Hand-over after the visit to a joinery and sheet-metal shop. We have had four similar enquiries and expect to sell 25 a year.

They store boards and sheets flat in a rack and carry them to a hand-fed saw, two people to a board. They want an overhead crane storage retrieval unit: it hangs from rails under the roof, takes one board out of the rack, turns and sets it down. One person works it.

**Load**
- Boards and sheets up to 500 kg, 2,800 x 2,070 mm down to 1,800 x 700 mm, coated chipboard from 12 mm. Faces must stay unmarked.
- Board tops lie 300 to 2,400 mm above the floor. The next shelf leaves 300 mm clear over a board.

**Room**
- Bay 6.5 x 6.5 m. Two roof beams with hangers, 5.3 m apart, undersides 4.6 m up.
- The turning axis must cover 3.6 x 3.6 m, and turn any number of times either way.
- The roof takes 2,000 kg in all, load included.

**Working**
- Lifting at 4.5 m/min or more, and a creep speed of 1.5 m/min or less.
- Never more than 250 N of effort from the operator.
- 400 V three-phase, 1.6 kW. Wood dust everywhere.

**Safety**
- EN 13155: the grip holds twice the load, warns when it weakens, and holds for five minutes after a mains failure.
- People stand beside the load. If whatever lifts it breaks, it stops within 100 mm.

**Money and making**
- Works cost 30,000 euros at most.
- We build light cranes and chain hoists. There is no budget for forming tools or moulds that serve only this product, and the fitters work in pairs.
- The customer's own fitter looks after it with ordinary hand tools.

## Design

**Getting under the next shelf**

The 300 mm over each board settles the layout. A hook hoist with a lifting frame needs its chain above the board, where the next shelf is. So the load must hang on a flat arm that reaches in from the aisle, and the arm needs a guide that takes its tipping moment. I choose a rigid mast that hangs from the crane, with a carriage running up and down it. A telescopic mast would clear the aisle when raised, but it needs a second set of rollers and a second lifting stage, which the cost aim won't bear.

A board 2,070 wide needs 1,035 from pad line to edge. I put the pad line 1,110 in front of the mast. The board's edge then stays 45 clear of the mast's foremost part below the head.

With the turning axis in the mast, the load would pull on the slewing ring at 1,175 mm: 4.9 kN x 1.175 m = 5.8 kN m. I set the axis between them, 680 from the pads and 495 from the roller line. The load now gives 340 kg m, and mast, hoist and vacuum gear (about 330 kg at 0.55 m) give about 180 kg m back. The ring is rated at 25 kN m, so it has ample reserve.

**Rails that one person can push along**

Motors on bridge, trolley and slew would mean three drives with brakes and controls. The cost aim rules them out, and polyamide wheels on ball bearings roll easily. At an assumed 1.3% resistance, 1,450 kg takes about 185 N.

The rails are hollow, 156 x 108 with a 5 mm wall, and the trolleys run inside, out of the dust. Roll forming suits this section, but 25 units need only 200 rail halves a year. So each half is laser-cut and folded from S355, and two are stitch-welded along the top.

With the arm across the bridge, one girder takes about 810 kg through two trolleys. At mid-span that is 4.0 kN x 2.29 m = 9.1 kN m on about 82 cm³, or 111 MPa.

The worst trolley is a bridge trolley, with the unit at the end of its travel and the arm over it: (0.89 x 1,200 + 120)/2 + 0.89 x 160/0.724 = 790 kg. That is 1.9 kN a wheel, about half the static rating of its 6202 bearing. The runway rail then takes 1,190 kg; even as one load in mid-span that is 11.7 kN x 5.3 m / 4 / 82 cm³ = 189 MPa. Empty, the mast tips the other way and leaves 700/4 - 180/1.06 = 5 kg on one of its trolleys. Counter rollers therefore run 0.5 under the rails.

Unlimited turning rules out a trailing cable. Conductor lines lie inside one runway rail and one girder, and a slip ring sits in the slewing ring's centre.

**Mast, carriage and arm**

The uprights are rolled channels, 130 x 55 with a 10.5 wall, in which combined rollers of 107.7 run. Their two levels are 390 apart: 4.9 kN x 1.17 m / 0.39 m = 14.7 kN, or 7.4 kN a roller from the payload alone.

The arm is two 10 mm S355 plates, 217 deep at the root and 82 at the tip. At the knee the payload gives 4.9 kN x 375 mm over two plates 86 deep, 75 MPa; at the root it is 34 MPa. The crossbar, an 80 x 60 x 4 tube, sees 2.45 kN x 575 mm / 18.7 cm³ = 75 MPa beside its hangers.

A fixed front tie at mid-height would cut the stroke. Mine slides on the uprights in acetal shoes, and the carriage picks it up after about 1,000 mm of lift. The fixed ties and guards are at the rear.

**The lift, and a broken chain**

Load and carriage come to about 655 kg, 6.4 kN. One fall of 5.7 x 16 chain, rated at 1,000 kg, keeps the carriage free of a bottom block. We build hoists, so ours stands on a shelf in the mast's head and needs no suspension hook.

The motor gives 720 W at 2,825 rpm, 2.43 N m. Through 84.6:1 at 90% and a chain wheel of radius 25.5 that is just over 7.2 kN at 5.3 m/min. The slow winding gives 1.3 m/min. A faster lift would break the 1.6 kW limit. Gears are case-hardened 16MnCr5 and the cases are milled aluminium. The clutch slips at 3 N m, 9 kN at the chain. The 6 N m brake sits on the gear side of the clutch, so it holds the load even if the clutch is worn.

For a broken chain I weigh a second chain against a catch. The second chain needs its own wheel and a way to share the load. In the catch, the tight chain holds two levers against stops. When it slackens, a spring turns toothed cams 23° into the uprights' front flanges, with a jaw on each flange's other side.

**Holding the board**

Clamps need free edges and forks need a gap under the board; a stack offers neither. Suction does without both. Two pads give 0.488 x 0.418 m x 2 x 60 kPa = 24.5 kN, five times the load. Rubber ribs, 35 apart, bear the board: 0.75 x 0.085 MPa x (35/12)² = 0.54 MPa in 12 mm chipboard. Each pad moves between four holes to suit shorter boards, and rocks 3.7° to meet the surface.

The hose and one cable run from the carriage through an energy chain and two ducts to the head, where pump, tank and an IP66 cabinet sit. A filter keeps dust from the pump. The emergency stop cuts the hoist but leaves the pump and the warning on.

**Plain shop work, and the order of it**

Most steel pieces are laser-cut, folded or sawn, then welded and painted. Hoist hood, fan cowl and chain box are sintered from PA12, since moulds don't pay at 25 a year. The ring's seat, the hanger-pin holes and the catch shaft's seats are machined after welding.

The carriage goes into the mast from the foot, behind the sliding tie, and the foot tie closes the way. Hoist, vacuum gear, guards, ducts, arm end and pads follow. Then beam, ring and top frame are bolted to the head; a socket reaches the rear M16 bolts through holes in the shelf. The trolleys enter the rails last, and bolted caps close the ends. For service, the clutch nut lies behind a small cover, and bearings, shaft seals and switchgear are standard bought parts.

The mast's four eye bolts lift its bare weldment, not the whole unit of 700 kg. For that, four lugs are welded on the top frame, 380 from the turning axis along the girders and 200 across them. The empty unit's centre of gravity lies 180/700 = 0.257 m toward the mast, so the two lugs on that side take 700 x (380 + 257)/760 = 587 kg, 293 each; a hanger on the same plate bears 405. With the mast turned across the girders the unit would tip, so the fitters lash it in line with them before they lift.

**Against the brief**

- Payload 500 kg: met in static bending for rails, arm and crossbar, at most 189 MPa against a yield of 355. Gears, wheel treads, mast rollers and welds are still to be worked out; track floors, top frame and hoist shelf are to be proved by a load test.
- Boards: sizes met; with the pads in their inner holes the lips span 1,620 x 630. Marks on coated faces are to be tested.
- Heights: met, 245 to 2,725 between the limit switch's two end points, with the mast's foot 175 above the floor.
- Shelf gap: met. The arm needs 240 over a gripped board, and 264 while the lips hang free.
- Bay, roof and travel: met. The rails are 5.6 m long, their tops 4.16 m up, and the turning axis covers 4.1 x 4.1 m.
- Turning: met, without a stop.
- Roof load: met on an estimated 1,100 to 1,200 kg, at most 1,700 kg with the load. A tenth more steel still fits.
- Speeds: met, 5.3 and 1.3 m/min.
- Effort: not shown. About 185 N on level rails leaves 65 N to start 1,450 kg, at 0.045 m/s², and to climb the rails' sag. Both are to be worked out and tested; above 250 N, harder wheels or a bridge drive must help.
- Supply: 400 V. (720 + 370 W)/0.7 plus controls comes to just under 1.6 kW, but the 0.7 is assumed; to be measured, and if it is over, the pump must be smaller.
- Grip and warning: twice the load is met, and a vacuum switch sounds the warning below 0.6 bar.
- Five minutes without mains: missed for porous boards. From 0.6 to 0.24 bar, 13 l of tank and pads take in 4.7 l of air, so the leak must stay under about 0.9 l/min. Tight sheets are to be tested. The operating manual says what the warning means: stand clear. The tank must grow to suit the leak measured on the most porous board: each l/min asks for 5/0.36 = 14 l of tank and pads. If such a tank finds no room at the head, a battery must keep the pump running for the five minutes.
- Stop within 100 mm: for a broken chain I estimate about 20 after the bite; a drop test must show it. Missed if the brake fails or a gear near the motor breaks, since the chain can then stay tight and the catch doesn't act. The carriage needs a second pair of cams, tripped by overspeed even on a tight chain; trip speed and stopping way have to be worked out and drop-tested. The model below has none of the changes that this list and the weak spots call for, and it can't be released without these cams and the larger tank or the pump's battery.
- Dust: to be tested; the hoist motor's fins lie open. Their heat under a layer of wood dust must be measured, and a guard added if it can smoulder.
- Hand tools: met for clutch and switchgear; missed for the gear bearings, which are pressed on and need our shop. We mean to keep a whole hoist for exchange; the buyer must say whether that will do. With the carriage propped, the fitter and a helper free both chain ends, chain box and cable, then the hoist's four M8 bolts, and set the new limit switch.
- Works cost: not costed, which must be done against the 30,000 euros before release. Hand-pushed axes, folded rails and sintered covers serve it.
- Fitters in pairs: not shown. A welded rail weighs about 100 kg, so the assembly plan must name the gear that lifts it.

Some weak spots remain. Only rolling friction holds bridge, trolley and slew. That is usual on light cranes pushed by hand, and the fitters level the rails until the unit stays where it is let go, loaded and empty. If it still creeps, friction pads must add drag, within the 250 N. The sliding tie leaves mid-height whenever the carriage is high. How far the uprights can then spread has to be worked out; if it is more than the rollers allow, the rear ties must be stiffer.

design.py (build123d, millimetres) builds the pieces and their assembly, and ends with product, the parts list, where each made piece names the folder of its shop programs. Its other words: bodies: what moves as one, the first standing still; joins: how the copies of a body hold; joints: a tree, each at 0 in the pose drawn; stops: copies that meet at the end of a range; loops: pins that close a linkage; couples: gears, screws, belts and cables; followers: pushed along until they touch; springs: their two ends; cables: drawn only; order: each copy with the way it comes from, and how far; show: about six seconds of the product at work; stands: false if it is held, hung or bolted down; mounted: what a wall, door or bench holds; carries: the load of its use; yearly: how many are made in a year; spec: the ratings, loads, sizes and flows of such a product; drives: what moves each axis; tools: tool points with their payload; tolerances: datums, sizes and fits that matter, by piece. Part 1 of 5:

FILE: design.py
"""Overhead crane storage retrieval unit: a hanging, slewing mast with a chain hoist and two suction pads, for boards of 500 kg."""

import math
from itertools import accumulate

from build123d import *


X, Y, Z = Vector(1, 0, 0), Vector(0, 1, 0), Vector(0, 0, 1)
BASE = (Align.CENTER, Align.CENTER, Align.MIN)
CUT = Mode.SUBTRACT
HANDS = (-1, 1)  # near side, far side


def polar(radius, angle, about=(0, 0)):
    return about[0] + radius * math.cos(math.radians(angle)), about[1] + radius * math.sin(math.radians(angle))


def ring_of(count, radius, first=0, about=(0, 0)):
    return [polar(radius, first + 360 * k / count, about) for k in range(count)]


def corners(a, b, about=(0, 0)):
    return [(about[0] + i * a, about[1] + j * b) for i in HANDS for j in HANDS]


# Standard parts. Screws without a lock nut are set with thread lock, which is no piece here
PITCH = {3: 0.5, 4: 0.7, 5: 0.8, 6: 1, 8: 1.25, 10: 1.5, 12: 1.75, 16: 2}
CORE = {3: 2.5, 4: 3.3, 5: 4.2, 6: 5, 8: 6.8, 10: 8.5, 12: 10.2, 16: 14}
CLEAR = {3: 3.4, 4: 4.5, 5: 5.5, 6: 6.6, 8: 9, 10: 11, 12: 13.5, 16: 17.5}  # ISO 273, medium
WIDE = {4: 4.8, 5: 5.8, 6: 7, 8: 10, 10: 12, 12: 15, 16: 18.5}  # for holes in and against weldments
FLATS = {5: 8, 6: 10, 8: 13, 10: 16, 12: 18, 16: 24}
BOLT_HEAD = {8: 5.3, 10: 6.4, 12: 7.5, 16: 10}
CAP_HEAD = {3: 5.5, 4: 7, 5: 8.5, 6: 10, 8: 13, 10: 16, 12: 18, 16: 24}
BUTTON_HEAD = {4: (7.6, 2.2), 5: (9.5, 2.75), 6: (10.5, 3.3), 8: (14, 4.4)}
LOCK_NUT = {5: (4.7, 6.2), 6: (5.2, 7), 10: (8.4, 11.4), 12: (10.8, 14.4), 16: (14.8, 19.6)}
WASHER = {5: (5.3, 10, 1), 6: (6.4, 12, 1.6), 8: (8.4, 16, 1.6), 12: (13, 24, 2.5), 16: (17, 30, 3)}
E_CLIP = {6: (12, 0.7), 12: (23, 1.3)}  # DIN 6799: outside, thickness
BEARING = {6000: (10, 26, 8, 15.1), 6202: (15, 35, 11, 21.4), 6204: (20, 47, 14, 28.6),
    6205: (25, 52, 15, 33.6)}  # sealed; bore, outside, width, inner ring
TIGHT, PRESS, SHRINK = 0.01, 0.04, 0.09  # bearing fits, press fits, the stator in its heated tube
PUSH_FIT = 0.01  # play of an outer ring that slides into its seat with its shaft, so that no force passes the balls
EDGE_BREAK = 0.3  # chamfer on the cut edges of large plates and long sections
G_HALF, G_QUARTER = (20.96, 1.814), (13.16, 1.337)  # ISO 228 G1/2 and G1/4: diameter, pitch
GLAND, GLAND_L = (16, 1.5), 12
BUSH_HOLE, BUSH_SINK, ACCESS_D = 10, (14, 2.5), 11  # for a cable bush and its flange; for an M6 head to pass a tube's outer wall
PANEL_HOLE, PANEL_THREAD = 22.5, (22, 1.5)  # IEC 60947-5-1
HAT_W, HAT_H = 35, 7.5  # EN 60715 top-hat rail
BUFFER_D, BUFFER_H, BUFFER_STUD = 40, 40, 10
EARTH_T, EARTH_L, EARTH_Z = 0.8, 18, 2.5  # ring lug: thickness, length, height of its lead
CLIP_T, CLIP_REACH, CLIP_Z = 2, 13, 5.6  # cable clip: thickness, screw to cable, height of the cable
PAYLOAD = 500

# Rails. Heights count from under the mast's foot, not from the floor, which lies about 175 lower
RAIL_L, RAIL_H, RAIL_W, RAIL_T, RAIL_R = 5600, 156, 108, 5, 8
RAIL_SLOT, TRACK_W, TRACK_H, WAIST_ANGLE = 22, 88, 30, 30
RAIL_X, RAIL_Y, RAIL_Z = 500, 385, 3592
SPAN, RUNWAY_Y = 5300, -1800
END_TIE, END_TIE_CLIP = (100, 900, 15), (-38, CLIP_REACH)
CAP_T, CAP_R, CAP_LEG, CAP_LOW, CAP_TOP, CAP_EARTH = 8, 10, 70, 52, 143, (-18, 95)
RAIL_BUFFER, RAIL_BUFFER_Z, BUMPER = (63, 53, 10, 22), 55, (60, 50, 8)
CAP_SCREWS = [(-50, 66), (-50, 129)]  # from the rail's end and underside
LINE_L, LINE_W, LINE_H, FEED_Z = 5500, 56, 18, 125  # conductor line
LINE_POLES, LINE_GROOVE, BRUSH_W = (-18, -6, 6, 18), 8, 3  # the brushes have more side play than the trolley
LINE_SCREWS = [(-2500, 20), (-500, 20), (1500, 20)]  # in one rail half; those of the other lie between them
LINE_Z = RAIL_H - RAIL_T - LINE_H

# Trolleys; heights count from the rail's underside
TROLLEY_X, TROLLEY_L, TROLLEY_T = 362, 630, 12
TROLLEY_LOW, TROLLEY_WAIST, TROLLEY_TOP = -42, 26, 62
WHEEL_X, WHEEL_Y, WHEEL_D, WHEEL_W, WHEEL_BOSS = 240, 7, 70, 23, 5
WHEEL = [(40, WHEEL_BOSS), (WHEEL_D, WHEEL_W - WHEEL_BOSS)]  # the boss keeps it from creeping off its bearing
WHEEL_Z = RAIL_T + WHEEL_D / 2
WHEEL_OUT = WHEEL_Y + WHEEL_W
AXLE_D, AXLE_LEAD = 20, 0.5
AXLE_END = [(14.8, 2.65), (12, 1.35), (15 + TIGHT, BEARING[6202][2])]  # DIN 6799 groove, bearing seat
AXLE = [*AXLE_END, (AXLE_D + PRESS, 2 * (WHEEL_OUT - BEARING[6202][2])), *AXLE_END[::-1]]
WHEEL_BORE = [(30, WHEEL_W - BEARING[6202][2]), (34.91, BEARING[6202][2])]
GUIDE_X, GUIDE_D, GUIDE_H, GUIDE_PIN = 175, 19, 12, 40
PIN_X, PIN_Z, PIN_D, PIN_SOCKET, PIN_SOCKET_H = 125, -27, 20, 12, 8
COUNTER_GAP, COUNTER_W, JOURNAL = 0.5, 16, (25, 17)  # counter rollers under the rail keep the trolley from lifting
COUNTER_D = -2 * (PIN_Z + COUNTER_GAP)
COUNTER, COUNTER_BORE = [(COUNTER_D, COUNTER_W)], [(JOURNAL[0] + 0.2, COUNTER_W)]
HANGER_T, HANGER_GAP, HANGER_END, HANGER_DROP = 8, 12.4, 24, 64
FOOT_W, FOOT_T = 100, 12
FOOT_BOLTS = corners(30, 34)
TROLLEY_PIN = [(30, 4), JOURNAL, (PIN_D - 0.2, HANGER_GAP + 2 * HANGER_T + JOURNAL[1] - 1.4), (13, 4), (16, 22)]
COLLECTOR_SCREWS = [(-25, 15), (25, 15)]
RUNWAY_Z = RAIL_Z + RAIL_H + END_TIE[2] + HANGER_DROP

# Top frame, slewing ring and slew beam
FRAME_L, FRAME_W, FRAME_T = 830, 870, 15
FRAME_Z = RAIL_Z - HANGER_DROP - FRAME_T
RING_BORE, RING_RACE, RING_D, RING_H, RACE_H = 342, 414, 486, 56, 44.5
INNER_BOLTS, OUTER_BOLTS = ring_of(12, 184, 15), ring_of(12, 230, 15)
FRAME_SKIM = 0.4  # the frame's underside is ground flat for the ring
RING_DOWELS, SPIGOT_D, SPIGOT_H = ring_of(3, RING_D / 2 + 3.1, 60), RING_BORE - 0.2, 4.6  # they centre the two races
RING_Z = FRAME_Z + FRAME_SKIM - RING_H
BEAM_X0, BEAM_X1, BEAM_W, BEAM_T = -320, 785, 620, 10
BAR_W, BAR_H = 30, 60
WEB_X, WEB_GLAND_H = 305, 20
SEAT_BORE, SEAT_D, SEAT_T, SEAT_HOLES = 300, 410, 15 - SPIGOT_H, ring_of(4, 158, 45)
FEED_SLOT = (90, 260, -8, 8)  # takes the supply cable under the seat
BEAM_Z = round(RING_Z - SEAT_T - BEAM_T)
FLOOR_TOP = BEAM_Z + BEAM_T
SLIP_D, SLIP_FLANGE = 66, 4
SLIP_SCREWS, SLIP_DRIVER, SLIP_FLOAT = ring_of(4, 42, 45), (0, 23), 3  # the rotor hangs free; a pin in its slot turns it
FEED_HOLE, FRAME_EARTH, FRAME_CLIP = (700, -200), (100, 0), (CLIP_REACH, RAIL_Y - 45)
LIFTING_LUG, LIFTING_HOLE = (60, 65, 12), (20, 40)  # width, height, thickness; hole for a shackle's 16 mm pin, and its height
LIFTING_LUGS = corners(380, 200)  # outside the empty unit's centre of gravity, 257 from the turning axis

# Mast
MAST_X, MAST_Y, MAST_H = 430, 320, 3400
CHANNEL_D, CHANNEL_W, CHANNEL_T = 130, 55, 10.5
MAST_BACK, TRACK_X, MAST_IN = MAST_X + CHANNEL_D, MAST_X + CHANNEL_D / 2, MAST_Y - CHANNEL_W
FLANGE_X, FLANGE_Y, FLANGE_T = 235, 240, 15
HEAD_Z = BEAM_Z - FLANGE_T
MAST_Z = HEAD_Z - MAST_H
HEAD_BOLT_X, HEAD_BOLT_Y = (265, 325, 385, 605, 665, 725), (BEAM_W - BAR_W) / 2
HEAD_BOLTS = [(x, hand * HEAD_BOLT_Y) for x in HEAD_BOLT_X for hand in HANDS]
SOCKET_WAY = 38  # holes in the shelf, through which a socket reaches the rear bolts
SIDE_T, HEAD_BACK, BACK_T, BACK_Z = 8, 765, 8, 2830
SIDE_OUT = MAST_Y + SIDE_T
GUSSET_Z, GUSSET_W, NOSE_X, NOSE_H, FLARE = 2200, 166, 350, 55, (412, 3015)
SHELF_Z, SHELF_T, SHELF_BAR = 3190, 10, 40
SHELF_HOLES = [(680, 107), (700, 250), (695, -245)]  # hoist cable, hose, supply cable
EYE_FRONT, EYE_REAR = (295, 3397), (292, 3390)
STOP_T, STOP_Y = 12, 228
FOOT_TIE_T, FOOT_TIE_R, FOOT_TIE_H, FOOT_TIE_TOE = 10, 12, 85, 42
FOOT_TIE_BOLTS = [(hand * 287, MAST_Z + rise) for hand in HANDS for rise in (36, 66)]
TUBE_T = 2  # wall of ties and ducts
TIE_Z, TIE_W, TIE_X, TIE_L = 1593, 25, 400, 634
SHOE_Y0, SHOE_Y1, SHOE_L, SHOE_H, SHOE_PLAY, SHOE_SCREWS = 225, 285, 30, 70, 0.5, (235, 255)  # too tall to tilt out
REST = (15, 12, 20)
REAR_TIE_Z, REAR_TIE_W, TOP_TIE_Z, TOP_TIE_H = (1045, 2070), 20, 2717, 70
GUARD_T, GUARD_SCREW_Y, GUARD_GAP = 3, 304, 2
GUARD_EDGES = [(MAST_Z + FOOT_TIE_H, REAR_TIE_Z[0] - REAR_TIE_W / 2), (REAR_TIE_Z[0] + REAR_TIE_W / 2, REAR_TIE_Z[1] - REAR_TIE_W / 2),
    (REAR_TIE_Z[1] + REAR_TIE_W / 2, TOP_TIE_Z - TOP_TIE_H / 2)]
GUARD_SCREWS = [[(hand * GUARD_SCREW_Y, z) for hand in HANDS for z in (low + 30, (low + high) / 2, high - 30)] for low, high in GUARD_EDGES]
REAR_TIE_SCREWS = [(hand * GUARD_SCREW_Y, z) for hand in HANDS for z in REAR_TIE_Z]
TOP_TIE_SCREWS = corners(GUARD_SCREW_Y, 20, (0, TOP_TIE_Z))

# Handle and console
HANDLE_Z, HANDLE_Y, HANDLE_TUBE, HANDLE_T, HANDLE_BAR = 1155, 150, 30, 3, (60, 8)
HANDLE_X = MAST_BACK + GUARD_T
HANDLE_SCREWS = corners(GUARD_SCREW_Y - 1, 16, (0, HANDLE_Z))
CONSOLE_X, CONSOLE_Z, CONSOLE_L, CONSOLE_H, CONSOLE_D, CONSOLE_T, CONSOLE_END = 795, 1185, 560, 100, 50, 4, 10
HANDLE_REACH, CONSOLE_GLAND_Y = CONSOLE_X - HANDLE_X - HANDLE_BAR[1], -105
GRIP_Z, GRIP_D, GRIP_L, STUB_D, STUB_T = 1163, 32, 110, 22, 3
STUB_L = GRIP_L + CONSOLE_END + 3
PANEL_T = 3
PANEL_SCREWS = corners((CONSOLE_L + CONSOLE_END) / 2, 42)
BUTTON_Y, LAMP_Y = (-240, -185, 130, 185, 240), (-65, 65)  # release, suction, up, down, release

# Ducts and energy chain, on the near upright
DUCT_X, DUCT_W, DUCT_Z, DUCT_L = (479, 536), 50, 1900, 1155
DUCT_MID, DUCTS_W = sum(DUCT_X) / 2, DUCT_X[1] - DUCT_X[0] + DUCT_W
CLAMP_Z, CLAMP_H, CLAMP_T, CLAMP_SCREW, STRAP_T = 1940, 30, 6, 12.5, 5
DUCT_Y = -(SIDE_OUT + CLAMP_T + DUCT_W / 2)
TRUNK_X0, TRUNK_X1, TRUNK_Z, TRUNK_W, TRUNK_H, TRUNK_T = 426, 737, 3085, 100, 80, 3
TRUNK_MID = (TRUNK_X0 + TRUNK_X1) / 2
TRUNK_SOCKET, TRUNK_SOCKET_AT = (DUCT_W + 0.5, DUCTS_W + 1, 3.5), (DUCT_Y + SIDE_OUT + TRUNK_W / 2 - 0.25, DUCT_MID - TRUNK_MID)
TRUNK_PORTS, TRUNK_PORT_D = (640, 700), 40  # hose, cable
BAND_X, BAND_W, BAND_T, BAND_WALL, BAND_FIXED, BAND_TAB = 454, 150, 40, 4, 1695, 105
BAND_PITCH, BAND_LINKS, BAND_BEND, BAND_PLAY, BAND_SWAY = 56, 27, 60, 0.3, 20
KNUCKLE_D, KNUCKLE_Y, KNUCKLE_SWING, BAND_WINDOWS = 8, -16, 80, (-40, 0, 40)
BAND_BENT = 180 // BAND_BEND  # hinges in the loop
BAND_HANGING = BAND_LINKS - BAND_BENT
BAND_MOVING, BAND_END_H = BAND_FIXED - (BAND_HANGING - 1) * BAND_PITCH, 28
BAND_MID, BAND_IN = BAND_X + BAND_W / 2, -(SIDE_OUT + BAND_T / 2)
BAND_OUT = BAND_IN + 2 * KNUCKLE_Y - BAND_PITCH / math.tan(math.radians(BAND_BEND / 2))
BAND_SCREWS = corners(35, 25, (DUCT_MID, BAND_FIXED + 55))
BAND_NUTS = [(hand * 15, -BAND_T / 2 - BAND_SWAY, BAND_END_H - 10) for hand in HANDS]
BAND_END_SCREWS = [(BAND_MID + x, BAND_MOVING + z) for x, _, z in BAND_NUTS]

# Behind the head; places are y, z
PUMP_X, PUMP_Y, PUMP_Z, PUMP_D, PUMP_FOOT, MOUNT_H = 923, -125, 3220, 140, 8, 30
PUMP_MOUNTS = corners(85, 65, (PUMP_Y, PUMP_Z))
PUMP_HOLE = (PUMP_Y, 3055)
TANK_X, TANK_AT, TANK_D, TANK_L, TANK_FOOT = 865, (155, 3265), 180, 310, 4
TANK_SCREWS = corners(60, 115, TANK_AT)
TANK_HOLE = (250, TANK_AT[1])
JUNCTION_AT, JUNCTION = (-280, 3243), (70, 205, 60)
JUNCTION_SCREWS, JUNCTION_HOLES = (-85, 85), [(18, 0), (18, 50)]
CABINET_AT, CABINET_W, CABINET_D, CABINET_T = (140, 2980), 300, 120, 2  # square
LID_D, LID_SCREWS, LID_EARTH, LID_STUD = 8, corners(139, 139), (125, -110), 4
CABINET_SCREWS = corners(110, 135)
CABINET_GLANDS = [(u, -105) for u in (-120, -80, -40, 0, 40)]  # supply, pump, carriage, console, hoist
CABINET_RAIL_V, CABINET_RAIL_L, SHORT_RAIL_L, HAT_END, CABINET_EARTH = 85, 280, 170, 15, (125, 0)
BREAKER_U, HOIST_GUARD_U, MAIN_U, PUMP_GUARD_U, SUPPLY_U, TERMINAL_U = -104, -53, -7, 39, 81, 120  # switchgear along the rail
BATTERY_AT = (-60, -25)
CABINET_RAIL_SCREWS = [(u + hand * (length / 2 - HAT_END), v)
    for (u, v), length in (((0, CABINET_RAIL_V), CABINET_RAIL_L), (BATTERY_AT, SHORT_RAIL_L)) for hand in HANDS]
BOARD_AT, BOARD_W, BOARD_H, BOARD_T, STANDOFF_H = (85, -48), 100, 70, 1.6, 10
BOARD_HOLES = corners(45, 30)
BOARD_TERMINALS, BOARD_TERMINAL_V = (-36, -22, 3, 31), -29  # supply, vacuum switch, lamps, lift enable
VENT_AT, VENT_D = (-125, 3350), 70

# Hoist: u runs along y and v along z from its middle, w along x from the gear cover's face
HOIST_X, HOIST_W, HOIST_H, HOIST_R = 395, 236, 184, 32
HOIST_Z = SHELF_Z + HOIST_H / 2
HOOD_D, HOOD_T, HOOD_EDGE, HOOD_DRAFT, HOOD_SEAT = 83, 3, 20, 1.5, 6
COVER_T, ROOM_D, WALL_T, CHAIN_CASE_T = 16, 40, 20, 55
ROOM = (220, 170, 65)  # sealed, and filled through its plug with 0.4 kg of semi-fluid gear grease, DIN 51826 GP 00
O_RING, O_RING_OUT, O_GROOVE_W, O_GROOVE_H = 2, 3, 3, 1.5  # cord, its middle from the room's wall, and its groove in the cover
LIP_D, LIP_SEAT, LIP_W = 9.95, 18, 4  # shaft seals 10 x 18 x 4; the bearings slip over their ground tracks
FILLER_W = 20  # from the gear case's front
WALL_AT = COVER_T + ROOM_D
CHAIN_CASE_AT = WALL_AT + WALL_T
MOTOR_AT = CHAIN_CASE_AT + CHAIN_CASE_T
LINK_D, LINK_P, LINK_W, POCKETS, CHAIN_STOP = 5.7, 16, 19, 5, 40
LIFT_PER_TURN = 2 * POCKETS * LINK_P
CHAIN_R = round(LIFT_PER_TURN / math.tau, 1)
STAGES = [(1, 14, 56, 15), (1.25, 14, 70, -15), (2, 13, 55, 0)]  # module, pinion, wheel, helix of the pinion
SHIFT, BACKLASH = 0.3, 0.06
CENTRES = [m * (pinion + wheel) / 2 / math.cos(math.radians(helix)) for m, pinion, wheel, helix in STAGES]
PINION_D = [round(m * (pinion / math.cos(math.radians(helix)) + 2 + 2 * SHIFT), 2) for m, pinion, _, helix in STAGES]
GEAR_D = [round(m * (wheel / math.cos(math.radians(helix)) + 2 - 2 * SHIFT), 2) for m, _, wheel, helix in STAGES]
RATIO = math.prod(wheel / pinion for _, pinion, wheel, _ in STAGES)
STAGE_ANGLE = (78, 153, 238)  # from each wheel to its pinion
OUTPUT = (CHAIN_R, 22)
THIRD = polar(CENTRES[2], STAGE_ANGLE[2], OUTPUT)
SECOND = polar(CENTRES[1], STAGE_ANGLE[1], THIRD)
FIRST = polar(CENTRES[0], STAGE_ANGLE[0], SECOND)
PINION_BEARINGS = [(6000, FIRST), (6000, SECOND), (6202, THIRD)]
HEX_PLAY, END_PLAY, DOWEL_HOLE, DOWEL_IN, DOWEL_SLIP = 0.1, 0.3, 12, 10, 6.05
# Shafts, step by step from the front: diameter, length, and across flats where the step is a hexagon
PINION_SHAFTS = [
    [(9, 18, 8), (LIP_D, 10), (10 + TIGHT, 8), (12, 25), (PINION_D[0], 14), (12, 1), (10 + TIGHT, 8), (LIP_D, 14), (9, 8, 8)],
    [(10 + TIGHT, 8), (13.5, 1), (PINION_D[1], 15), (15, 10), (13.5, 14, 12), (10 + TIGHT, 8)],
    [(15 + TIGHT, 11), (19.2, 15, 17), (PINION_D[2], 24), (19.2, 1), (15 + TIGHT, 11)],
]
PINION_SHAFT_AT = (-20, 8, 5)
OUTPUT_SHAFT, OUTPUT_AT = [(21.9, 3.7), (21, 1.3), (24.8, 28, 22), (25 + TIGHT, 15), (24.8, 34, 22), (20 + TIGHT, 14)], 28
GEARS = [(12, 16.5, 1.9, 12), (13, 22.5, 1.9, 17), (20, 32, 7.9, 22)]  # face, hub diameter, hub length, hexagon; torque centres it
GEAR_AT = (42, 31, 33)
SPINDLE_D, SPINDLE_GRIP, SPINDLE_HOLE = 6, 12, 16
CHAIN_ROOM, CHAIN_ROOM_W = 34, 87
# Chain guide: its halves leave a cross-shaped way for each fall, and too little room round the wheel for a link to climb
CHAIN_GUIDE_W, CHAIN_GUIDE_T, CHAIN_GUIDE_BORE = CHAIN_ROOM_W - 1, CHAIN_ROOM / 2 - 0.1, 72
CHAIN_GUIDE_FOOT = 0.5 - HOIST_H / 2 - OUTPUT[1]  # from the wheel's axis, like the pins
CHAIN_GUIDE_PINS, CHAIN_GUIDE_HOLE = [(0, -52), (0, -92)], 6.2
CROSS_GAP, CROSS_W, CROSS_REACH, FUNNEL_D, FUNNEL_H = 3.2, 7, 10.2, 24, 9
STRIPPER_W, STRIPPER_T, STRIPPER_R, STRIPPER_TIP = 30, 6, 16.2, -9  # reaches into the wheel's groove and peels both falls off
CHAIN_X = HOIST_X + CHAIN_CASE_AT + CHAIN_ROOM / 2
SPROCKET = [(28.5, 1.9), (68, 5), (62, 6.5), (31, 3.5)]  # boss, flange, pocket ring, floor of the groove
POCKET_FLOOR, POCKET_L, POCKET_R = 20.8, 28.8, 2
POCKET_END = 11  # radius of a pocket's ends, which cradle the link's round ends
CLUTCH_AT, CLUTCH_D, CLUTCH_T, CLUTCH_ROOM, LINING_T = 78, 50, 7, 56, 3
CLUTCH_SPRING = dict(wire=3.2, outer=22, active_coils=3, free_length=30, fitted_length=22)  # 430 N: slips at 3 N m, 125% of the motor's torque
SPANNER_W, SPANNER_T, HATCH_T = 50, 12, 3  # slot in which a spanner holds the clutch's nut, and its cover
HATCH_SCREWS = [(hand * 15, -8) for hand in HANDS]  # from the middle of the slot's floor
FLOAT = 1.5  # the rear bearing locates the rotor; the front one floats on a wave washer
ROTOR_SHAFT, ROTOR_SHAFT_AT = [(9, 13, 8), (12, 33.5 + FLOAT), (9.5, 3.5), (15 + TIGHT, 11), (19.6, 25 - FLOAT), (20 + PRESS, 80), (19.6, 25),
    (15 + TIGHT, 11), (14.8, 11), (14.8, 18.3, 13), (12, 1.35), (12.9, 2.65)], 88
FAN_D, FAN_H, FAN_T, FAN_BLADES = 100, 18, 2, 8
STATOR_D, STATOR_BORE, STACK, WINDING = 100, 54, 80, 20
TUBE_D, TUBE_L, FIN_D, FIN_T, FIN_STEP, LEAD_ANGLE, LEAD_AT = 110, 130, 128, 2.5, 10, 150, 115
SHIELD_T, SHIELD_FLATS = 18, 106
SHIELD = [(CLUTCH_ROOM - 0.05, 2), (FIN_D + 2, SHIELD_T), (STATOR_D - 0.18, 3)]
SHIELD_BORE = [(30, 9), (35 + PUSH_FIT, 14)]
MOTOR_BOLT_R, TIE_ROD, TIE_ROD_IN = 59, 190, 10
MOTOR_END = MOTOR_AT + 2 * SHIELD_T + TUBE_L
COWL_D, COWL_T, COWL_L, COWL_LUG, COWL_SLEEVE = 136, 2.5, 56, 4, 8  # steel sleeves in the lugs take the tie rods' pull
CASE_SCREWS, CASE_SINK = corners(101, 75), 8
CASE_DOWELS, CASE_WAYS, WAY_D = [(109, 61), (-109, -61)], [(-107, 64), (107, -64)], 10
CASE_POCKETS = [(-100, -26, -62, -14), (76, 108, -46, 46)]  # save weight
HOOD_SCREWS, HOIST_EARTH = [(-108, 0), (108, 0)], (97, -20)
HOIST_BOLT_U, HOIST_BOLT_W = 75, (66, 120)
BRAKE_D, BRAKE_H, BRAKE_BOLT_R = 84, 38, 36
LIMIT_EAR, TRANSFORMER_AT, TRANSFORMER_EAR, RECTIFIER_AT, RECTIFIER_H, EAR_T = 27, (75, 18), 35, (25, 72), 18, 3
HOIST_RAIL_V = -52
BRAKE_SCREWS = ring_of(3, BRAKE_BOLT_R, STAGE_ANGLE[0], FIRST)
EAR_SCREWS = [(u, v + hand * ear) for (u, v), ear in ((OUTPUT, LIMIT_EAR), (TRANSFORMER_AT, TRANSFORMER_EAR)) for hand in HANDS]
HOIST_RAIL_SCREWS = [(hand * (SHORT_RAIL_L / 2 - HAT_END), HOIST_RAIL_V) for hand in HANDS]
COVER_TAPS = [*BRAKE_SCREWS, *EAR_SCREWS, *HOIST_RAIL_SCREWS, RECTIFIER_AT]
BIN_Y, BIN_Z, BIN_D, BIN_W, BIN_H, BIN_T = 120, 2920, 100, 196, 205, 4
BIN_SCREWS = [(BIN_Y + hand * 55, SHELF_Z - SHELF_T - SHELF_BAR / 2) for hand in HANDS]

# Carriage, at the bottom of its stroke; places are x, z
STROKE = 2500
CHEEK_T, CHEEK_Y, CHEEK_X0, CHEEK_X1, CHEEK_TOP = 15, 247, 330, 556, 565
CHEEK_Z = MAST_Z - FOOT_TIE_R + BUFFER_H
CHEEK_OUT = CHEEK_Y + CHEEK_T
STOP_Z = CHEEK_TOP + STROKE + BUFFER_H
BUFFER_Y = 248
ROLLER_D, ROLLER_W, ROLLER_STUD, ROLLER_SHOULDER = 107.7, 31, 60, 10  # combined roller
SHIM = (60.2, 75, 1)  # DIN 988; picked to set the side play
ROLLER_PLAY = (CHANNEL_D - 2 * CHANNEL_T - ROLLER_D) / 2
ROLLERS = [(TRACK_X + ROLLER_PLAY, 121), (TRACK_X - ROLLER_PLAY, 511)]  # the lower bears on the rear flange, the upper on the front one
RETAINER_D, RETAINER_T = 80, 12  # spans the stud's bore; its bolt is tightened to 80 N m
POST_X, POST_T, POST_W = 412, 15, 40
POST_Y = CHEEK_OUT + POST_W / 2
TIE_BUFFER, TIE_BUFFER_Y = (15, 25, 4, 10), 294  # picks up the riding tie
ARM_T, ARM_TIP, ARM_TOP, ARM_ROOT_H, ARM_TIP_H, ARM_KNEES = 10, -720, 300, 217, 82, (-305, 20)
ARM_OUT, ARM_HORN_W, ARM_HORN_H = CHEEK_OUT + ARM_T, 18, 55
CROSS_TUBE, CROSS_TUBE_T, CROSS_TUBES = 60, 5, [(425, 260), (405, 115)]
CHEEK_RIB_X, CHEEK_RIB_W, CHEEK_RIB_H, CHEEK_RIB_T = 435, 60, 220, 8  # stands on the upper tube
BRACE_AT, BRACE_TUBE, BRACE_T, BRACE_END, BRACE_BOLT = (107, 246), 40, 4, (104, 60, 10), 36
BRACE_L = 2 * (CHEEK_OUT - BRACE_END[2])
SIGN_AT, SIGN = (200, 169), (400, 104, 1)
GAUGE_AT = (-461, 253)
TRAY_X, TRAY_L, TRAY_Z, TRAY_H, TRAY_T = -65, 210, 190, 45, 3
TRAY_SCREWS = [(TRAY_X + hand * 80, TRAY_Z + 30) for hand in HANDS]
VALVE_AT, SWITCH_AT, FILTER_AT, UNIT_SCREW = (-32, 190), (-135, 150), (-65, -20), 20  # x, y
VALVE_PORT = (52.5, -20, 17)  # the valve's inlet
BOX_T, BOX_Y, BOX_X1, BOX_Z, BOX_H, BOX_RETURN = 6, -280, 622, 40, 225, 60
BOX_TOWER, BOX_TOP, BOX_R = (474, 604), 497, 10
BOX_WALL = BAND_OUT - BAND_T / 2 - BAND_SWAY
BOX_SCREWS = [(-292, 105), (-292, 235)]  # y, z
BOX_WINDOWS = [[(25, 60), (140, 205), (25, 205)], [(30, 12), (165, 12), (165, 180)]]  # from the outer wall and the lower edge
LEDGE_Z, LEDGE_W, LEDGE_T = 437, 60, 6
ELBOWS = [(496, 24, 66), (574, 86, 90)]  # x, rise, reach
ELBOW_THREAD, ELBOW_HOLE = 12, 21.5  # the cable elbow has no room to turn: it stands in a plain hole, with a nut

# Fall catch
CATCH_AT, CATCH_BORE, BUSH_D, BUSH_FLANGE = (468, 215), 25, 28, 1.5
CATCH_D = CATCH_BORE - 0.1
LEVER_T, LEVER_GAP, LEVER_HUB, LEVER_NOSE, LEVER_LOW, LEVER_TOP = 12, 6.2, 21, 55, 5, 25
ANCHOR_DROP = 6.5  # the anchor pin lies this far under the levers' tops, so that the chain's second link clears them
LEVER_PINS = [(CHAIN_X - CATCH_AT[0], LEVER_TOP - ANCHOR_DROP), (46, 14)]  # chain, spring
LEVER_OUT, ANCHOR_HOLE = LEVER_GAP / 2 + LEVER_T, 7.5
ANCHOR_D = ANCHOR_HOLE + PRESS / 2  # tight in both levers, which hug the link: the pin is sheared and hardly bent
ANCHOR_PIN = [(11, 2), (ANCHOR_D, 2 * LEVER_OUT + 0.3), (6, E_CLIP[6][1] + 0.05), (ANCHOR_HOLE - 0.1, 2)]
ANVIL_T, ANVIL_Y, ANVIL_L = 10, 10.5, 20  # the stops stand over the pin, so that the shaft bears none of the load
CAM_T, CAM_HUB, CAM_START, CAM_RISE, CAM_FIRST, CAM_STEP, CAM_TEETH = 15, 20, 26.8, 0.3, 12, 6, 10
CAM_TIPS = [(CAM_START + k * CAM_RISE, CAM_FIRST + k * CAM_STEP) for k in range(CAM_TEETH)]  # radius, angle: a spiral of 6 degrees
CAM_POINTS = [Vector(polar(-r, angle)) for r, angle in CAM_TIPS]
CAM_FLUTE, CAM_FLUTE_DEPTH, CAM_HEEL = 4, 0.45, 24  # the straight heel lands flat on the flange, so the cam can't roll over
CAM_FLUTES = [(a + b) / 2 + (b - a).cross(Z).normalized() * (CAM_FLUTE / 2 - CAM_FLUTE_DEPTH) for a, b in zip(CAM_POINTS, CAM_POINTS[1:])]
CAM_Y = CHEEK_OUT + BUSH_FLANGE + 0.5
CATCH_L = 2 * (CAM_Y + CAM_T + 2)
CATCH_PIN_Y = [hand * y for hand in HANDS for y in ((LEVER_GAP + LEVER_T) / 2, CAM_Y + CAM_T / 2)]
CATCH_PIN, CATCH_PIN_WAY = 40, Vector(polar(1, -45))
CAM_REACH = CATCH_AT[0] - MAST_X - CHANNEL_T
BITE = min(angle - math.degrees(math.acos(CAM_REACH / r)) for r, angle in CAM_TIPS if r > CAM_REACH)
JAW, JAW_Y = [(24, 2.5), (10 + PRESS, 12)], 275  # backs the flange opposite the cam, so that it is pinched and not bent
LUG_T, LUG_Y, LUG_END = 10, 12, 12
SPRING_TOP = (CATCH_AT[0] + LEVER_PINS[1][0], CATCH_AT[1] + LEVER_PINS[1][1])
SPRING_FOOT = (SPRING_TOP[0], 70)

# Yoke, crossbar and pads
PAD_X, PAD_Y, PAD_STEP = -680, 830, 100
PAD_STATIONS = [PAD_Y - k * PAD_STEP for k in range(4)]  # the inner ones take boards down to 1,650 long
CROSSBAR_L, CROSSBAR_W, CROSSBAR_H, CROSSBAR_T, CROSSBAR_Z = 2300, 80, 60, 4, 140
SADDLE_L, SADDLE_T = 135, 10
SADDLE_Z = CROSSBAR_Z + CROSSBAR_H / 2
YOKE_T, YOKE_TAIL, YOKE_LEG = 8, -535, 90
YOKE_PIN, YOKE_BOLTS = (-688, 259), [(-555, 237), (-555, 281)]
TAB_Y, TAB_W, TAB_H = 255, 40, 50
TEE_AT, TEE_SCREWS = (-607, 100), [(-15, -40), (-15, 40)]
PAD_L, PAD_W, PAD_T, PAD_TOP = 530, 460, 15, 95
RIM_OUT, RIM_W, RIM_T = 7, 30, 8
SEAL = [(-28, 0), (-28, -12), (-14, -12), (-10, -7), (1, -7), (40, -36), (43, -33),
    (2, 0)]  # outward from the frame's edge, and down from its underside
RIB, RIB_COUNT, RIB_STEP = (450, 15, RIM_T - SEAL[1][1]), 8, 50  # level with the seal's heel, they bear the board
PORT_X, PAD_ELBOW = 170, (26, 30)
FORK_H, FORK_FOOT, FORK_T, FORK_W, FORK_GAP = 80, 40, 8, 70, CROSSBAR_W + 1  # two angles EN 10056, feet inward
FORK_OUT = FORK_GAP / 2 + FORK_T
FORK_SCREWS = [(hand * 28, y) for hand in HANDS for y in (-23, 0, 23)]  # close to the legs
FORK_THREAD, FORK_RUN_OUT = 10, 1.6  # blind, so that no air passes the seal
PAD_PIN_D, KNOB_H = 16, 34
PAD_PIN = [(26, 14), (PAD_PIN_D - 0.2, 2 * FORK_OUT - 0.2), (7.8, 3), (10, KNOB_H + 4)]
COTTER_AT, COTTER_D, COTTER_HOLE = PAD_PIN[0][1] + 2 * FORK_OUT + KNOB_H + 2, 2, 2.2  # keeps the knob from working off
PAD_SPRING_Y, PAD_POCKET_D, PAD_POCKET = PAD_STEP / 2, 24, 6
SPRING_STUDS = sorted({a + b for y in PAD_STATIONS for a, b in corners(y, PAD_SPRING_Y)})
PAD_GAP = CROSSBAR_Z - CROSSBAR_H / 2 - PAD_TOP
PAD_SPRING = dict(wire=2.2, outer=22, active_coils=3.5, free_length=29, fitted_length=PAD_GAP + PAD_POCKET)
PAD_DROP = CROSSBAR_Z - PAD_TOP
ROCK = math.degrees(math.atan2(PAD_DROP, PAD_W / 2) - math.asin(CROSSBAR_H / 2 / math.hypot(PAD_DROP, PAD_W / 2)))


# Features, added to the sketch or part that is being built


def datum(a, b):
    """A sketch plane sized in the product's stations, for a piece whose origin is at the station a, b."""
    return Plane((-a, -b, 0), x_dir=X, z_dir=Z)


def outline(points, mode=Mode.ADD):
    """A polygon; a third number rounds that corner."""
    face = Face(Wire.make_polygon([point[:2] for point in points]))
    for point in points:
        if len(point) > 2:
            face = face.fillet_2d(point[2], [face.vertices().sort_by_distance((*point[:2], 0))[0]])
    add(face, mode=mode)


def window(x0, x1, y0, y1, r=0, mode=Mode.ADD):
    outline([(x, y, r) if r else (x, y) for x, y in ((x0, y0), (x1, y0), (x1, y1), (x0, y1))], mode)


def holes(d, points, mode=CUT):
    with Locations(*points):
        Circle(d / 2, mode=mode)


def fold(points, t, r):
    """The section of a folded sheet that lies to the left of the points, with inside radius r."""
    path = [Vector(point) for point in points]
    ways = [(b - a).normalized() for a, b in zip(path, path[1:])]
    right, left = [], []
    for point, a, b in zip(path, [ways[0], *ways], [*ways, ways[-1]]):
        other = point + Z.cross(a + b) * (t / (1 + a.dot(b)))
        turn = a.cross(b).Z
        radii = [(), ()] if abs(turn) < 1e-9 else [(r + t,), (r,)] if turn > 0 else [(r,), (r + t,)]
        right.append((point.X, point.Y, *radii[0]))
        left.append((other.X, other.Y, *radii[1]))
    outline(right + left[::-1])


def facing(point, way):
    return Location(Plane(origin=point, z_dir=way))


def level(points, z):
    return [(x, y, z) for x, y in points]


def block(x0, x1, y0, y1, z0, z1, mode=Mode.ADD):
    with Locations(((x0 + x1) / 2, (y0 + y1) / 2, (z0 + z1) / 2)):
        Box(abs(x1 - x0), abs(y1 - y0), abs(z1 - z0), mode=mode)


def boss(d, points, way, length, mode=Mode.ADD):
    with Locations(*[facing(point, way) for point in points]):
        Cylinder(d / 2, length, align=BASE, mode=mode)


def disc(d, z0, z1, mode=Mode.ADD):
    boss(d, [(0, 0, z0)], Z, z1 - z0, mode)


def drill(d, points, way, depth):
    boss(d, points, way, depth, CUT)


def blind(d, points, way, depth):
    """Holes that end in a drill's point."""
    drill(d, points, way, depth)
    with Locations(*[facing(Vector(point) + way * depth, way) for point in points]):
        Cone(d / 2, 0, 0.3 * d, align=BASE, mode=CUT)


def tap(d, points, way, depth, run_out=3):
    drill(d, points, way, depth)
    blind(CORE[d], points, way, depth + run_out * PITCH[d])


def hexagon(flats, z0, z1, mode=Mode.ADD):
    with BuildSketch(Plane.XY.offset(z0)) as section:
        RegularPolygon(flats / 2, 6, major_radius=False)
    extrude(section.sketch, z1 - z0, mode=mode)


def break_edges(part, t, size):
    """Chamfers a sheet's cut edges along both skins, all but its round holes; size 0 leaves it as the laser cuts it."""
    faces = part.faces()
    rims = [edge for edge in part.edges() if not edge.is_closed and abs(edge.length - t) > 0.01]
    normals = [[face.normal_at(edge @ 0.5) for face in faces if edge in face.edges()] for edge in rims]
    if size:
        chamfer([edge for edge, ways in zip(rims, normals) if abs(ways[0].dot(ways[-1])) < 0.1], size)


def deburr(part, axis, size):
    """Chamfers the rims of both end faces and the mouths of all holes; size 0 leaves them as they are cut."""
    first, *between, last = part.faces().filter_by(GeomType.PLANE).sort_by(axis)
    if size:
        chamfer([*first.edges(), *last.edges(), *(edge for face in between for wire in face.inner_wires() for edge in wire.edges())], size)


def box_tube(w, h, wall, length):
    """EN 10219 hollow section along z, about its middle."""
    with BuildSketch() as section:
        RectangleRounded(w, h, 2 * wall)
        RectangleRounded(w - 2 * wall, h - 2 * wall, wall, mode=CUT)
    extrude(section.sketch, length / 2, both=True)


def stations(steps):
    return [0, *accumulate(step[1] for step in steps)]


def contour(steps, edge=0.5):
    """Radius and height along turned steps, chamfered at both ends; a negative edge is for a bore."""
    z = stations(steps)
    points = [(step[0] / 2, height) for k, step in enumerate(steps) for height in z[k:k + 2]]
    (r0, z0), (r1, z1) = points[0], points[-1]
    return [(r0 - edge, z0), (r0, z0 + abs(edge)), *points[1:-1], (r1, z1 - abs(edge)), (r1 - edge, z1)]


def turned(steps, bore=None):
    """A stepped round along z, with flats on its hexagon steps."""
    z = stations(steps)
    with BuildSketch(Plane.XZ) as section:
        outline(contour(steps) + (contour(bore, -0.5)[::-1] if bore else [(0, z[-1]), (0, 0)]))
    revolve(section.sketch, Axis.Z)
    for step, start in zip(steps, z):
        if len(step) > 2:
            with Locations((0, 0, start)), PolarLocations(step[2], 6, 30):
                Box(step[2], step[2], step[1], align=BASE, mode=CUT)


def teeth(module, count, shift, helix, tip_d, z0, width):
    """An involute gear of 20 degrees; a tooth points along x in the middle of its face."""
    slant = math.cos(math.radians(helix))
    pitch_r, pressure = module * count / slant / 2, math.atan(math.tan(math.radians(20)) / slant)
    base_r, root_r, tip_r = pitch_r * math.cos(pressure), pitch_r - module * (1.25 - shift), tip_d / 2
    thickness = (module * (math.pi / 2 + 2 * shift * math.tan(math.radians(20))) - BACKLASH) / slant

    def half(r):
        angle = math.acos(min(base_r / r, 1))
        return math.degrees(thickness / 2 / pitch_r + math.tan(pressure) - pressure - math.tan(angle) + angle)

    twist = math.degrees(width * math.tan(math.radians(helix)) / pitch_r)
    radii = [root_r + (tip_r - root_r) * k / 5 for k in range(6)]
    edges = []
    for k in range(count):
        mid, step = 360 * k / count - twist / 2, 360 / count
        rise, fall = ([polar(r, mid + hand * half(r)) for r in radii] for hand in HANDS)
        edges += [Edge.make_spline([Vector(p) for p in rise]), Edge.make_three_point_arc(rise[-1], polar(tip_r, mid), fall[-1])]
        edges += [Edge.make_spline([Vector(p) for p in fall[::-1]]),
            Edge.make_three_point_arc(fall[0], polar(root_r, mid + step / 2), polar(root_r, mid + step - half(root_r)))]
    face = Face(Wire(edges))
    solid = Solid.extrude_linear_with_rotation(face, (0, 0, 0), Z * width, twist) if helix else Solid.extrude(face, Z * width)
    add(solid.moved(Pos(0, 0, z0)))


# Rails and trolleys


def make_rail_half(edge=EDGE_BREAK):
    waist = (RAIL_W - TRACK_W) / 2 / math.tan(math.radians(WAIST_ANGLE))
    with BuildPart() as p:
        with BuildSketch(Plane.YZ):
            fold([(RAIL_SLOT / 2, 0), (TRACK_W / 2, 0), (TRACK_W / 2, TRACK_H), (RAIL_W / 2, TRACK_H + waist), (RAIL_W / 2, RAIL_H), (0, RAIL_H)],
                RAIL_T, RAIL_R)
        extrude(amount=RAIL_L / 2, both=True)
        break_edges(p.part, RAIL_T, edge)
        drill(WIDE[8], [(hand * (RAIL_L / 2 + x), RAIL_W / 2, z) for hand in HANDS for x, z in CAP_SCREWS], -Y, RAIL_T)
        with BuildSketch(Plane.XY.offset(RAIL_H)), Locations(*LINE_SCREWS):
            SlotOverall(14, WIDE[5])  # lets the conductor line expand
        extrude(amount=-RAIL_T, mode=CUT)
    return p.part


def make_rail_cap():
    """Its legs lie inside the rail's upper room; a tongue closes the track."""
    y = RAIL_W / 2 - RAIL_T
    with BuildPart() as p:
        with BuildSketch(Plane.XY.offset(CAP_LOW)):
            fold([(-CAP_LEG, -y), (0, -y), (0, y), (-CAP_LEG, y)], CAP_T, CAP_R)
        extrude(amount=CAP_TOP - CAP_LOW)
        block(-CAP_T, 0, -BUMPER[0] / 2, BUMPER[0] / 2, RAIL_T + 2, CAP_LOW)
        drill(8, [(x, y, z) for x, z in CAP_SCREWS], -Y, 2 * y)
        for d, point in ((CLEAR[10], (0, RAIL_BUFFER_Z)), (GLAND[0], (0, FEED_Z)), (5, CAP_EARTH)):
            drill(d, [(0, *point)], -X, CAP_T)
    return p.part


def make_end_tie(edge=EDGE_BREAK):
    with BuildPart() as p:
        with BuildSketch():
            Rectangle(*END_TIE[:2])
            holes(12, [(y, hand * TROLLEY_X + x) for hand in HANDS for x, y in FOOT_BOLTS])
            holes(5, [END_TIE_CLIP])
        extrude(amount=END_TIE[2])
        break_edges(p.part, END_TIE[2], edge)
    return p.part


def make_trolley_plate(edge=EDGE_BREAK):
    lobe, notch = PIN_Z - 22, TROLLEY_LOW + 12
    half = [(PIN_X - 50, TROLLEY_LOW, 10), (PIN_X - 30, lobe, 10), (PIN_X + 30, lobe, 10), (WHEEL_X - 60, notch, 10), (WHEEL_X - 12, notch, 10),
        (WHEEL_X + 2, TROLLEY_LOW, 10)]
    half += [(TROLLEY_L / 2, TROLLEY_LOW, 6), (TROLLEY_L / 2, TROLLEY_TOP, 6), (WHEEL_X - 25, TROLLEY_TOP, 10), (WHEEL_X - 40, TROLLEY_WAIST, 10)]
    with BuildPart() as p:
        with BuildSketch():
            outline(half + [(-x, y, r) for x, y, r in half[::-1]])
            holes(PIN_D, [(hand * PIN_X, PIN_Z) for hand in HANDS])
            holes(AXLE_D, [(hand * WHEEL_X, WHEEL_Z) for hand in HANDS])
            holes(5, COLLECTOR_SCREWS)
            with Locations(*[(hand * GUIDE_X, RAIL_T / 2) for hand in HANDS]):
                RectangleRounded(GUIDE_D + 7, GUIDE_H + 0.6, 2, mode=CUT)
        extrude(amount=TROLLEY_T / 2, both=True)
        break_edges(p.part, TROLLEY_T, edge)
        with Locations(*[(hand * WHEEL_X, WHEEL_Z, TROLLEY_T / 2 - AXLE_LEAD) for hand in HANDS],
            *[(hand * PIN_X, PIN_Z, TROLLEY_T / 2 - AXLE_LEAD) for hand in HANDS]):
            Cone(AXLE_D / 2 - AXLE_LEAD, AXLE_D / 2 + AXLE_LEAD, 2 * AXLE_LEAD, mode=CUT)
        blind(6, [(hand * GUIDE_X, TROLLEY_WAIST, 0) for hand in HANDS], -Y, GUIDE_PIN + 2)
    return p.part


def make_trolley_bumper():
    with BuildPart() as p:
        with BuildSketch():
            RectangleRounded(*BUMPER[:2], 8)
        extrude(amount=BUMPER[2])
    return p.part


def make_wheel():
    with BuildPart() as p:
        turned(WHEEL, WHEEL_BORE)
    return p.part


def make_axle():
    with BuildPart() as p:
        turned(AXLE)
    return p.part


def make_trolley_pin():
    with BuildPart() as p:
        turned(TROLLEY_PIN)
        blind(PIN_SOCKET, [(0, 0, 0)], Z, PIN_SOCKET_H + 3)
        hexagon(PIN_SOCKET + HEX_PLAY, 0, PIN_SOCKET_H, CUT)  # for a hexagon key ISO 2936
    return p.part


def make_counter_roller():
    with BuildPart() as p:
        turned(COUNTER, COUNTER_BORE)
    return p.part


def make_hanger_cheek():
    end, top, foot = PIN_X + HANGER_END, PIN_Z + HANGER_END, FOOT_T - HANGER_DROP
    with BuildPart() as p:
        with BuildSketch():
            outline([(-FOOT_W / 2, foot), (FOOT_W / 2, foot), (end, foot + 4, 18), (end, top, 18), (-end, top, 18), (-end, foot + 4, 18)])
            holes(PIN_D, [(hand * PIN_X, PIN_Z) for hand in HANDS])
        extrude(amount=HANGER_T)
    return p.part


def make_hanger_foot():
    with BuildPart() as p:
        with BuildSketch():
            RectangleRounded(FOOT_W, FOOT_W + 8, 6)
            holes(CLEAR[12], FOOT_BOLTS)
        extrude(amount=FOOT_T)
    return p.part


# Top frame and slew beam


def make_top_frame(edge=EDGE_BREAK):
    with BuildPart() as p:
        with BuildSketch(Plane.XY.offset(FRAME_SKIM)):
            RectangleRounded(FRAME_L, FRAME_W, 6)
            holes(12, [(a + x, b + y) for a, b in corners(TROLLEY_X, RAIL_Y) for x, y in FOOT_BOLTS])
            holes(CLEAR[12], OUTER_BOLTS)
            holes(6, RING_DOWELS)
            holes(SLIP_D + 2, [(0, 0)])
            holes(5, [*SLIP_SCREWS, FRAME_EARTH, FRAME_CLIP])
        extrude(amount=FRAME_T - FRAME_SKIM)
        deburr(p.part, Axis.Z, edge)
    return p.part


def make_lifting_lug():
    """Four of them lift the whole unit; welded on before the frame's underside is ground."""
    width, height, t = LIFTING_LUG
    with BuildPart() as p:
        with BuildSketch():
            outline([(-width / 2, 0), (width / 2, 0), (width / 2, height, 20), (-width / 2, height, 20)])
            holes(LIFTING_HOLE[0], [(0, LIFTING_HOLE[1])])
        extrude(amount=t / 2, both=True)
    return p.part


def make_beam_floor(edge=EDGE_BREAK):
    with BuildPart() as p:
        with BuildSketch():
            window(BEAM_X0, BEAM_X1, -BEAM_W / 2, BEAM_W / 2)
            holes(CLEAR[12], INNER_BOLTS)
            holes(WIDE[16], HEAD_BOLTS)
            holes(6, [SLIP_DRIVER])
            holes(CLEAR[6], SEAT_HOLES)  # hold the beam while its seat is faced
            window(*FEED_SLOT, 6, CUT)
            holes(24, [FEED_HOLE])
        extrude(amount=BEAM_T)
        break_edges(p.part, BEAM_T, edge)
    return p.part


def make_ring_seat():
    """Faced flat round its spigot once the beam is welded."""
    with BuildPart() as p:
        disc(SEAT_D, 0, SEAT_T)
        disc(SPIGOT_D, SEAT_T, SEAT_T + SPIGOT_H)
        disc(SEAT_BORE, 0, SEAT_T + SPIGOT_H, CUT)
        drill(CLEAR[12], level(INNER_BOLTS, 0), Z, SEAT_T)
        drill(CLEAR[6], level(SEAT_HOLES, 0), Z, SEAT_T + SPIGOT_H)
    return p.part


def make_beam_bar(edge=EDGE_BREAK):
    with BuildPart() as p:
        block(0, BEAM_X1 - BEAM_X0, -BAR_W / 2, BAR_W / 2, 0, BAR_H)
        deburr(p.part, Axis.X, edge)
        tap(16, [(x - BEAM_X0, 0, 0) for x in HEAD_BOLT_X], Z, 30)
    return p.part


def make_beam_web():
    with BuildPart() as p:
        Box(BEAM_T, BEAM_W - 2 * BAR_W, BAR_H, align=BASE)
        drill(GLAND[0], [(-BEAM_T / 2, 0, WEB_GLAND_H)], X, BEAM_T)  # way for the supply cable
    return p.part


def make_beam_rib():
    with BuildPart() as p:
        Box(BEAM_T, BEAM_W - 2 * BAR_W, BAR_H, align=BASE)
    return p.part

# Mast


def upright(hand, edge):
    """A channel along z with its back on the axis and its flanges toward y. The far one is fitted turned half round."""
    rear = {6: [*sum(GUARD_SCREWS, []), *REAR_TIE_SCREWS, *TOP_TIE_SCREWS], 8: HANDLE_SCREWS, 10: FOOT_TIE_BOLTS}
    with BuildPart() as p:
        with BuildSketch():
            window(-CHANNEL_D / 2, CHANNEL_D / 2, 0, CHANNEL_W)
            window(CHANNEL_T - CHANNEL_D / 2, CHANNEL_D / 2 - CHANNEL_T, CHANNEL_T, CHANNEL_W, mode=CUT)
        extrude(amount=MAST_H)
        for d, places in rear.items():
            drill(d, [(-hand * CHANNEL_D / 2, MAST_Y - y, z - MAST_Z) for y, z in places if y > 0], X * hand, CHANNEL_T)
        if hand < 0:
            drill(6, [(x - TRACK_X, 0, z - MAST_Z) for x, z in BAND_SCREWS], Y, CHANNEL_T)
        deburr(p.part, Axis.Z, edge)
    return p.part


def make_near_upright(edge=EDGE_BREAK):
    return upright(-1, edge)


def make_far_upright(edge=EDGE_BREAK):
    return upright(1, edge)


def head_side(ports, edge):
    with BuildPart() as p:
        with BuildSketch(datum(MAST_X, HEAD_Z)):
            outline([(MAST_X, GUSSET_Z), (MAST_X + GUSSET_W, GUSSET_Z), (HEAD_BACK, BACK_Z), (HEAD_BACK, HEAD_Z), (FLANGE_X, HEAD_Z),
                (FLANGE_X + 10, HEAD_Z - NOSE_H, 5), (NOSE_X, HEAD_Z - NOSE_H, 10), FLARE])
            holes(CLEAR[10], [EYE_FRONT])
            for x in ports:
                holes(TRUNK_PORT_D, [(x, TRUNK_Z)])
        extrude(amount=SIDE_T)
        break_edges(p.part, SIDE_T, edge)
    return p.part


def make_near_head_side(edge=EDGE_BREAK):
    return head_side(TRUNK_PORTS, edge)


def make_far_head_side(edge=EDGE_BREAK):
    return head_side((), edge)


def make_head_flange(edge=EDGE_BREAK):
    with BuildPart() as p:
        with BuildSketch(datum(MAST_X, HEAD_BOLT_Y)):
            window(FLANGE_X, HEAD_BACK, FLANGE_Y, SIDE_OUT)
            holes(WIDE[16], [(x, HEAD_BOLT_Y) for x in HEAD_BOLT_X])
        extrude(amount=FLANGE_T / 2, both=True)
        break_edges(p.part, FLANGE_T, edge)
    return p.part


def make_hoist_shelf(edge=EDGE_BREAK):
    half = [(MAST_X, -MAST_IN), (MAST_BACK, -MAST_IN), (MAST_BACK, -MAST_Y), (HEAD_BACK - BACK_T, -MAST_Y)]
    with BuildPart() as p:
        with BuildSketch(datum(MAST_X, 0)):
            outline(half + [(x, -y) for x, y in half[::-1]])
            holes(WIDE[8], [(HOIST_X + w, hand * HOIST_BOLT_U) for w in HOIST_BOLT_W for hand in HANDS])
            holes(28, [(CHAIN_X, 0), (CHAIN_X, 2 * CHAIN_R), *SHELF_HOLES])
            holes(SOCKET_WAY, [(x, y) for x, y in HEAD_BOLTS if x > MAST_BACK])
        extrude(amount=SHELF_T)
        break_edges(p.part, SHELF_T, edge)
    return p.part


def shelf_bar(d):
    with BuildPart() as p:
        Box(2 * MAST_IN, SHELF_BAR, SHELF_T, align=BASE)
        drill(d, [(y, 0, 0) for y, _ in BIN_SCREWS], Z, SHELF_T)
    return p.part


def make_front_shelf_bar():
    return shelf_bar(ACCESS_D + 2)  # lets the driver through to the chain box's screws


def make_rear_shelf_bar():
    return shelf_bar(6)


def shifted(points, by):
    return [(a + by[0], b + by[1]) for a, b in points]


def make_head_back(edge=EDGE_BREAK):
    with BuildPart() as p:
        with BuildSketch(datum(0, BACK_Z)):
            window(-MAST_Y, MAST_Y, BACK_Z, HEAD_Z)
            holes(CLEAR[10], [(hand * EYE_REAR[0], EYE_REAR[1]) for hand in HANDS])
            holes(8, PUMP_MOUNTS + TANK_SCREWS)
            holes(6, shifted(CABINET_SCREWS, CABINET_AT))
            holes(5, shifted([CABINET_EARTH], CABINET_AT))
            holes(4, shifted(CABINET_RAIL_SCREWS, CABINET_AT))
            holes(GLAND[0], shifted(CABINET_GLANDS, CABINET_AT) + [PUMP_HOLE] + shifted(JUNCTION_HOLES, JUNCTION_AT))
            holes(WIDE[5], shifted([(0, v) for v in JUNCTION_SCREWS], JUNCTION_AT))
            holes(30, [TANK_HOLE])
            holes(VENT_D, [VENT_AT])  # air for the hoist's fan
        extrude(amount=BACK_T)
        break_edges(p.part, BACK_T, edge)
    return p.part


def make_stop_plate():
    """Notched at the front, where the riding tie's shoe passes."""
    front, rear, web = MAST_X + CHANNEL_T + 0.5, MAST_BACK - CHANNEL_T - 0.5, MAST_Y - CHANNEL_T
    x, y = TIE_X + TIE_W + SHOE_L + 3, SHOE_Y1 + 3
    with BuildPart() as p:
        with BuildSketch(datum(TRACK_X, BUFFER_Y)):
            outline([(x, STOP_Y, 4), (rear, STOP_Y, 4), (rear, web, 4), (front, web, 4), (front, y), (x, y, 4)])
            holes(8, [(TRACK_X, BUFFER_Y)])
        extrude(amount=STOP_T)
    return p.part


def make_tie_rest():
    with BuildPart() as p:
        Box(*REST, align=BASE)
    return p.part


def make_foot_tie(edge=EDGE_BREAK):
    """Folded under the uprights, one bend radius clear of their ends."""
    back = CHANNEL_D + FOOT_TIE_T
    with BuildPart() as p:
        with BuildSketch(Plane.XZ):
            fold([(FOOT_TIE_TOE, -FOOT_TIE_R - FOOT_TIE_T), (back, -FOOT_TIE_R - FOOT_TIE_T), (back, FOOT_TIE_H)], FOOT_TIE_T, FOOT_TIE_R)
        extrude(amount=MAST_Y, both=True)
        with BuildSketch():
            window(-CHANNEL_D, CHANNEL_D - 42, 22 - BUFFER_Y, BUFFER_Y - 22, 30)
        extrude(amount=-FOOT_TIE_R - FOOT_TIE_T, mode=CUT)
        break_edges(p.part, FOOT_TIE_T, edge)
        drill(WIDE[10], [(back, y, z - MAST_Z) for y, z in FOOT_TIE_BOLTS], -X, FOOT_TIE_T)
        drill(8, [(CHANNEL_D / 2, hand * BUFFER_Y, -FOOT_TIE_R) for hand in HANDS], -Z, FOOT_TIE_T)
    return p.part


def make_riding_tie(edge=EDGE_BREAK):
    screws = [(-TIE_W / 2, 0, hand * y) for hand in HANDS for y in SHOE_SCREWS]
    with BuildPart() as p:
        box_tube(TIE_W, TIE_W, TUBE_T, TIE_L)
        drill(WIDE[6], screws, X, TIE_W)
        drill(ACCESS_D, screws, X, TUBE_T)
        deburr(p.part, Axis.Z, edge)
    return p.part


def make_tie_shoe():
    """Straddles the edge of an upright's front flange."""
    front = TIE_X + TIE_W
    with BuildPart() as p:
        with BuildSketch(datum(front, SHOE_Y0)):
            window(front, front + SHOE_L, SHOE_Y0, SHOE_Y1)
            window(MAST_X - SHOE_PLAY, MAST_X + CHANNEL_T + SHOE_PLAY, MAST_IN - SHOE_PLAY, SHOE_Y1, mode=CUT)
        extrude(amount=SHOE_H / 2, both=True)
        tap(6, [(0, y - SHOE_Y0, 0) for y in SHOE_SCREWS], X, 18)
    return p.part


def make_rear_tie():
    with BuildPart() as p:
        Box(REAR_TIE_W, REAR_TIE_W, 2 * MAST_Y)
        drill(WIDE[6], [(-REAR_TIE_W / 2, 0, hand * GUARD_SCREW_Y) for hand in HANDS], X, REAR_TIE_W)
        drill(BUSH_HOLE, [(0, -REAR_TIE_W / 2, HANDLE_Y)], Y, REAR_TIE_W)  # guides the console's cable
    return p.part
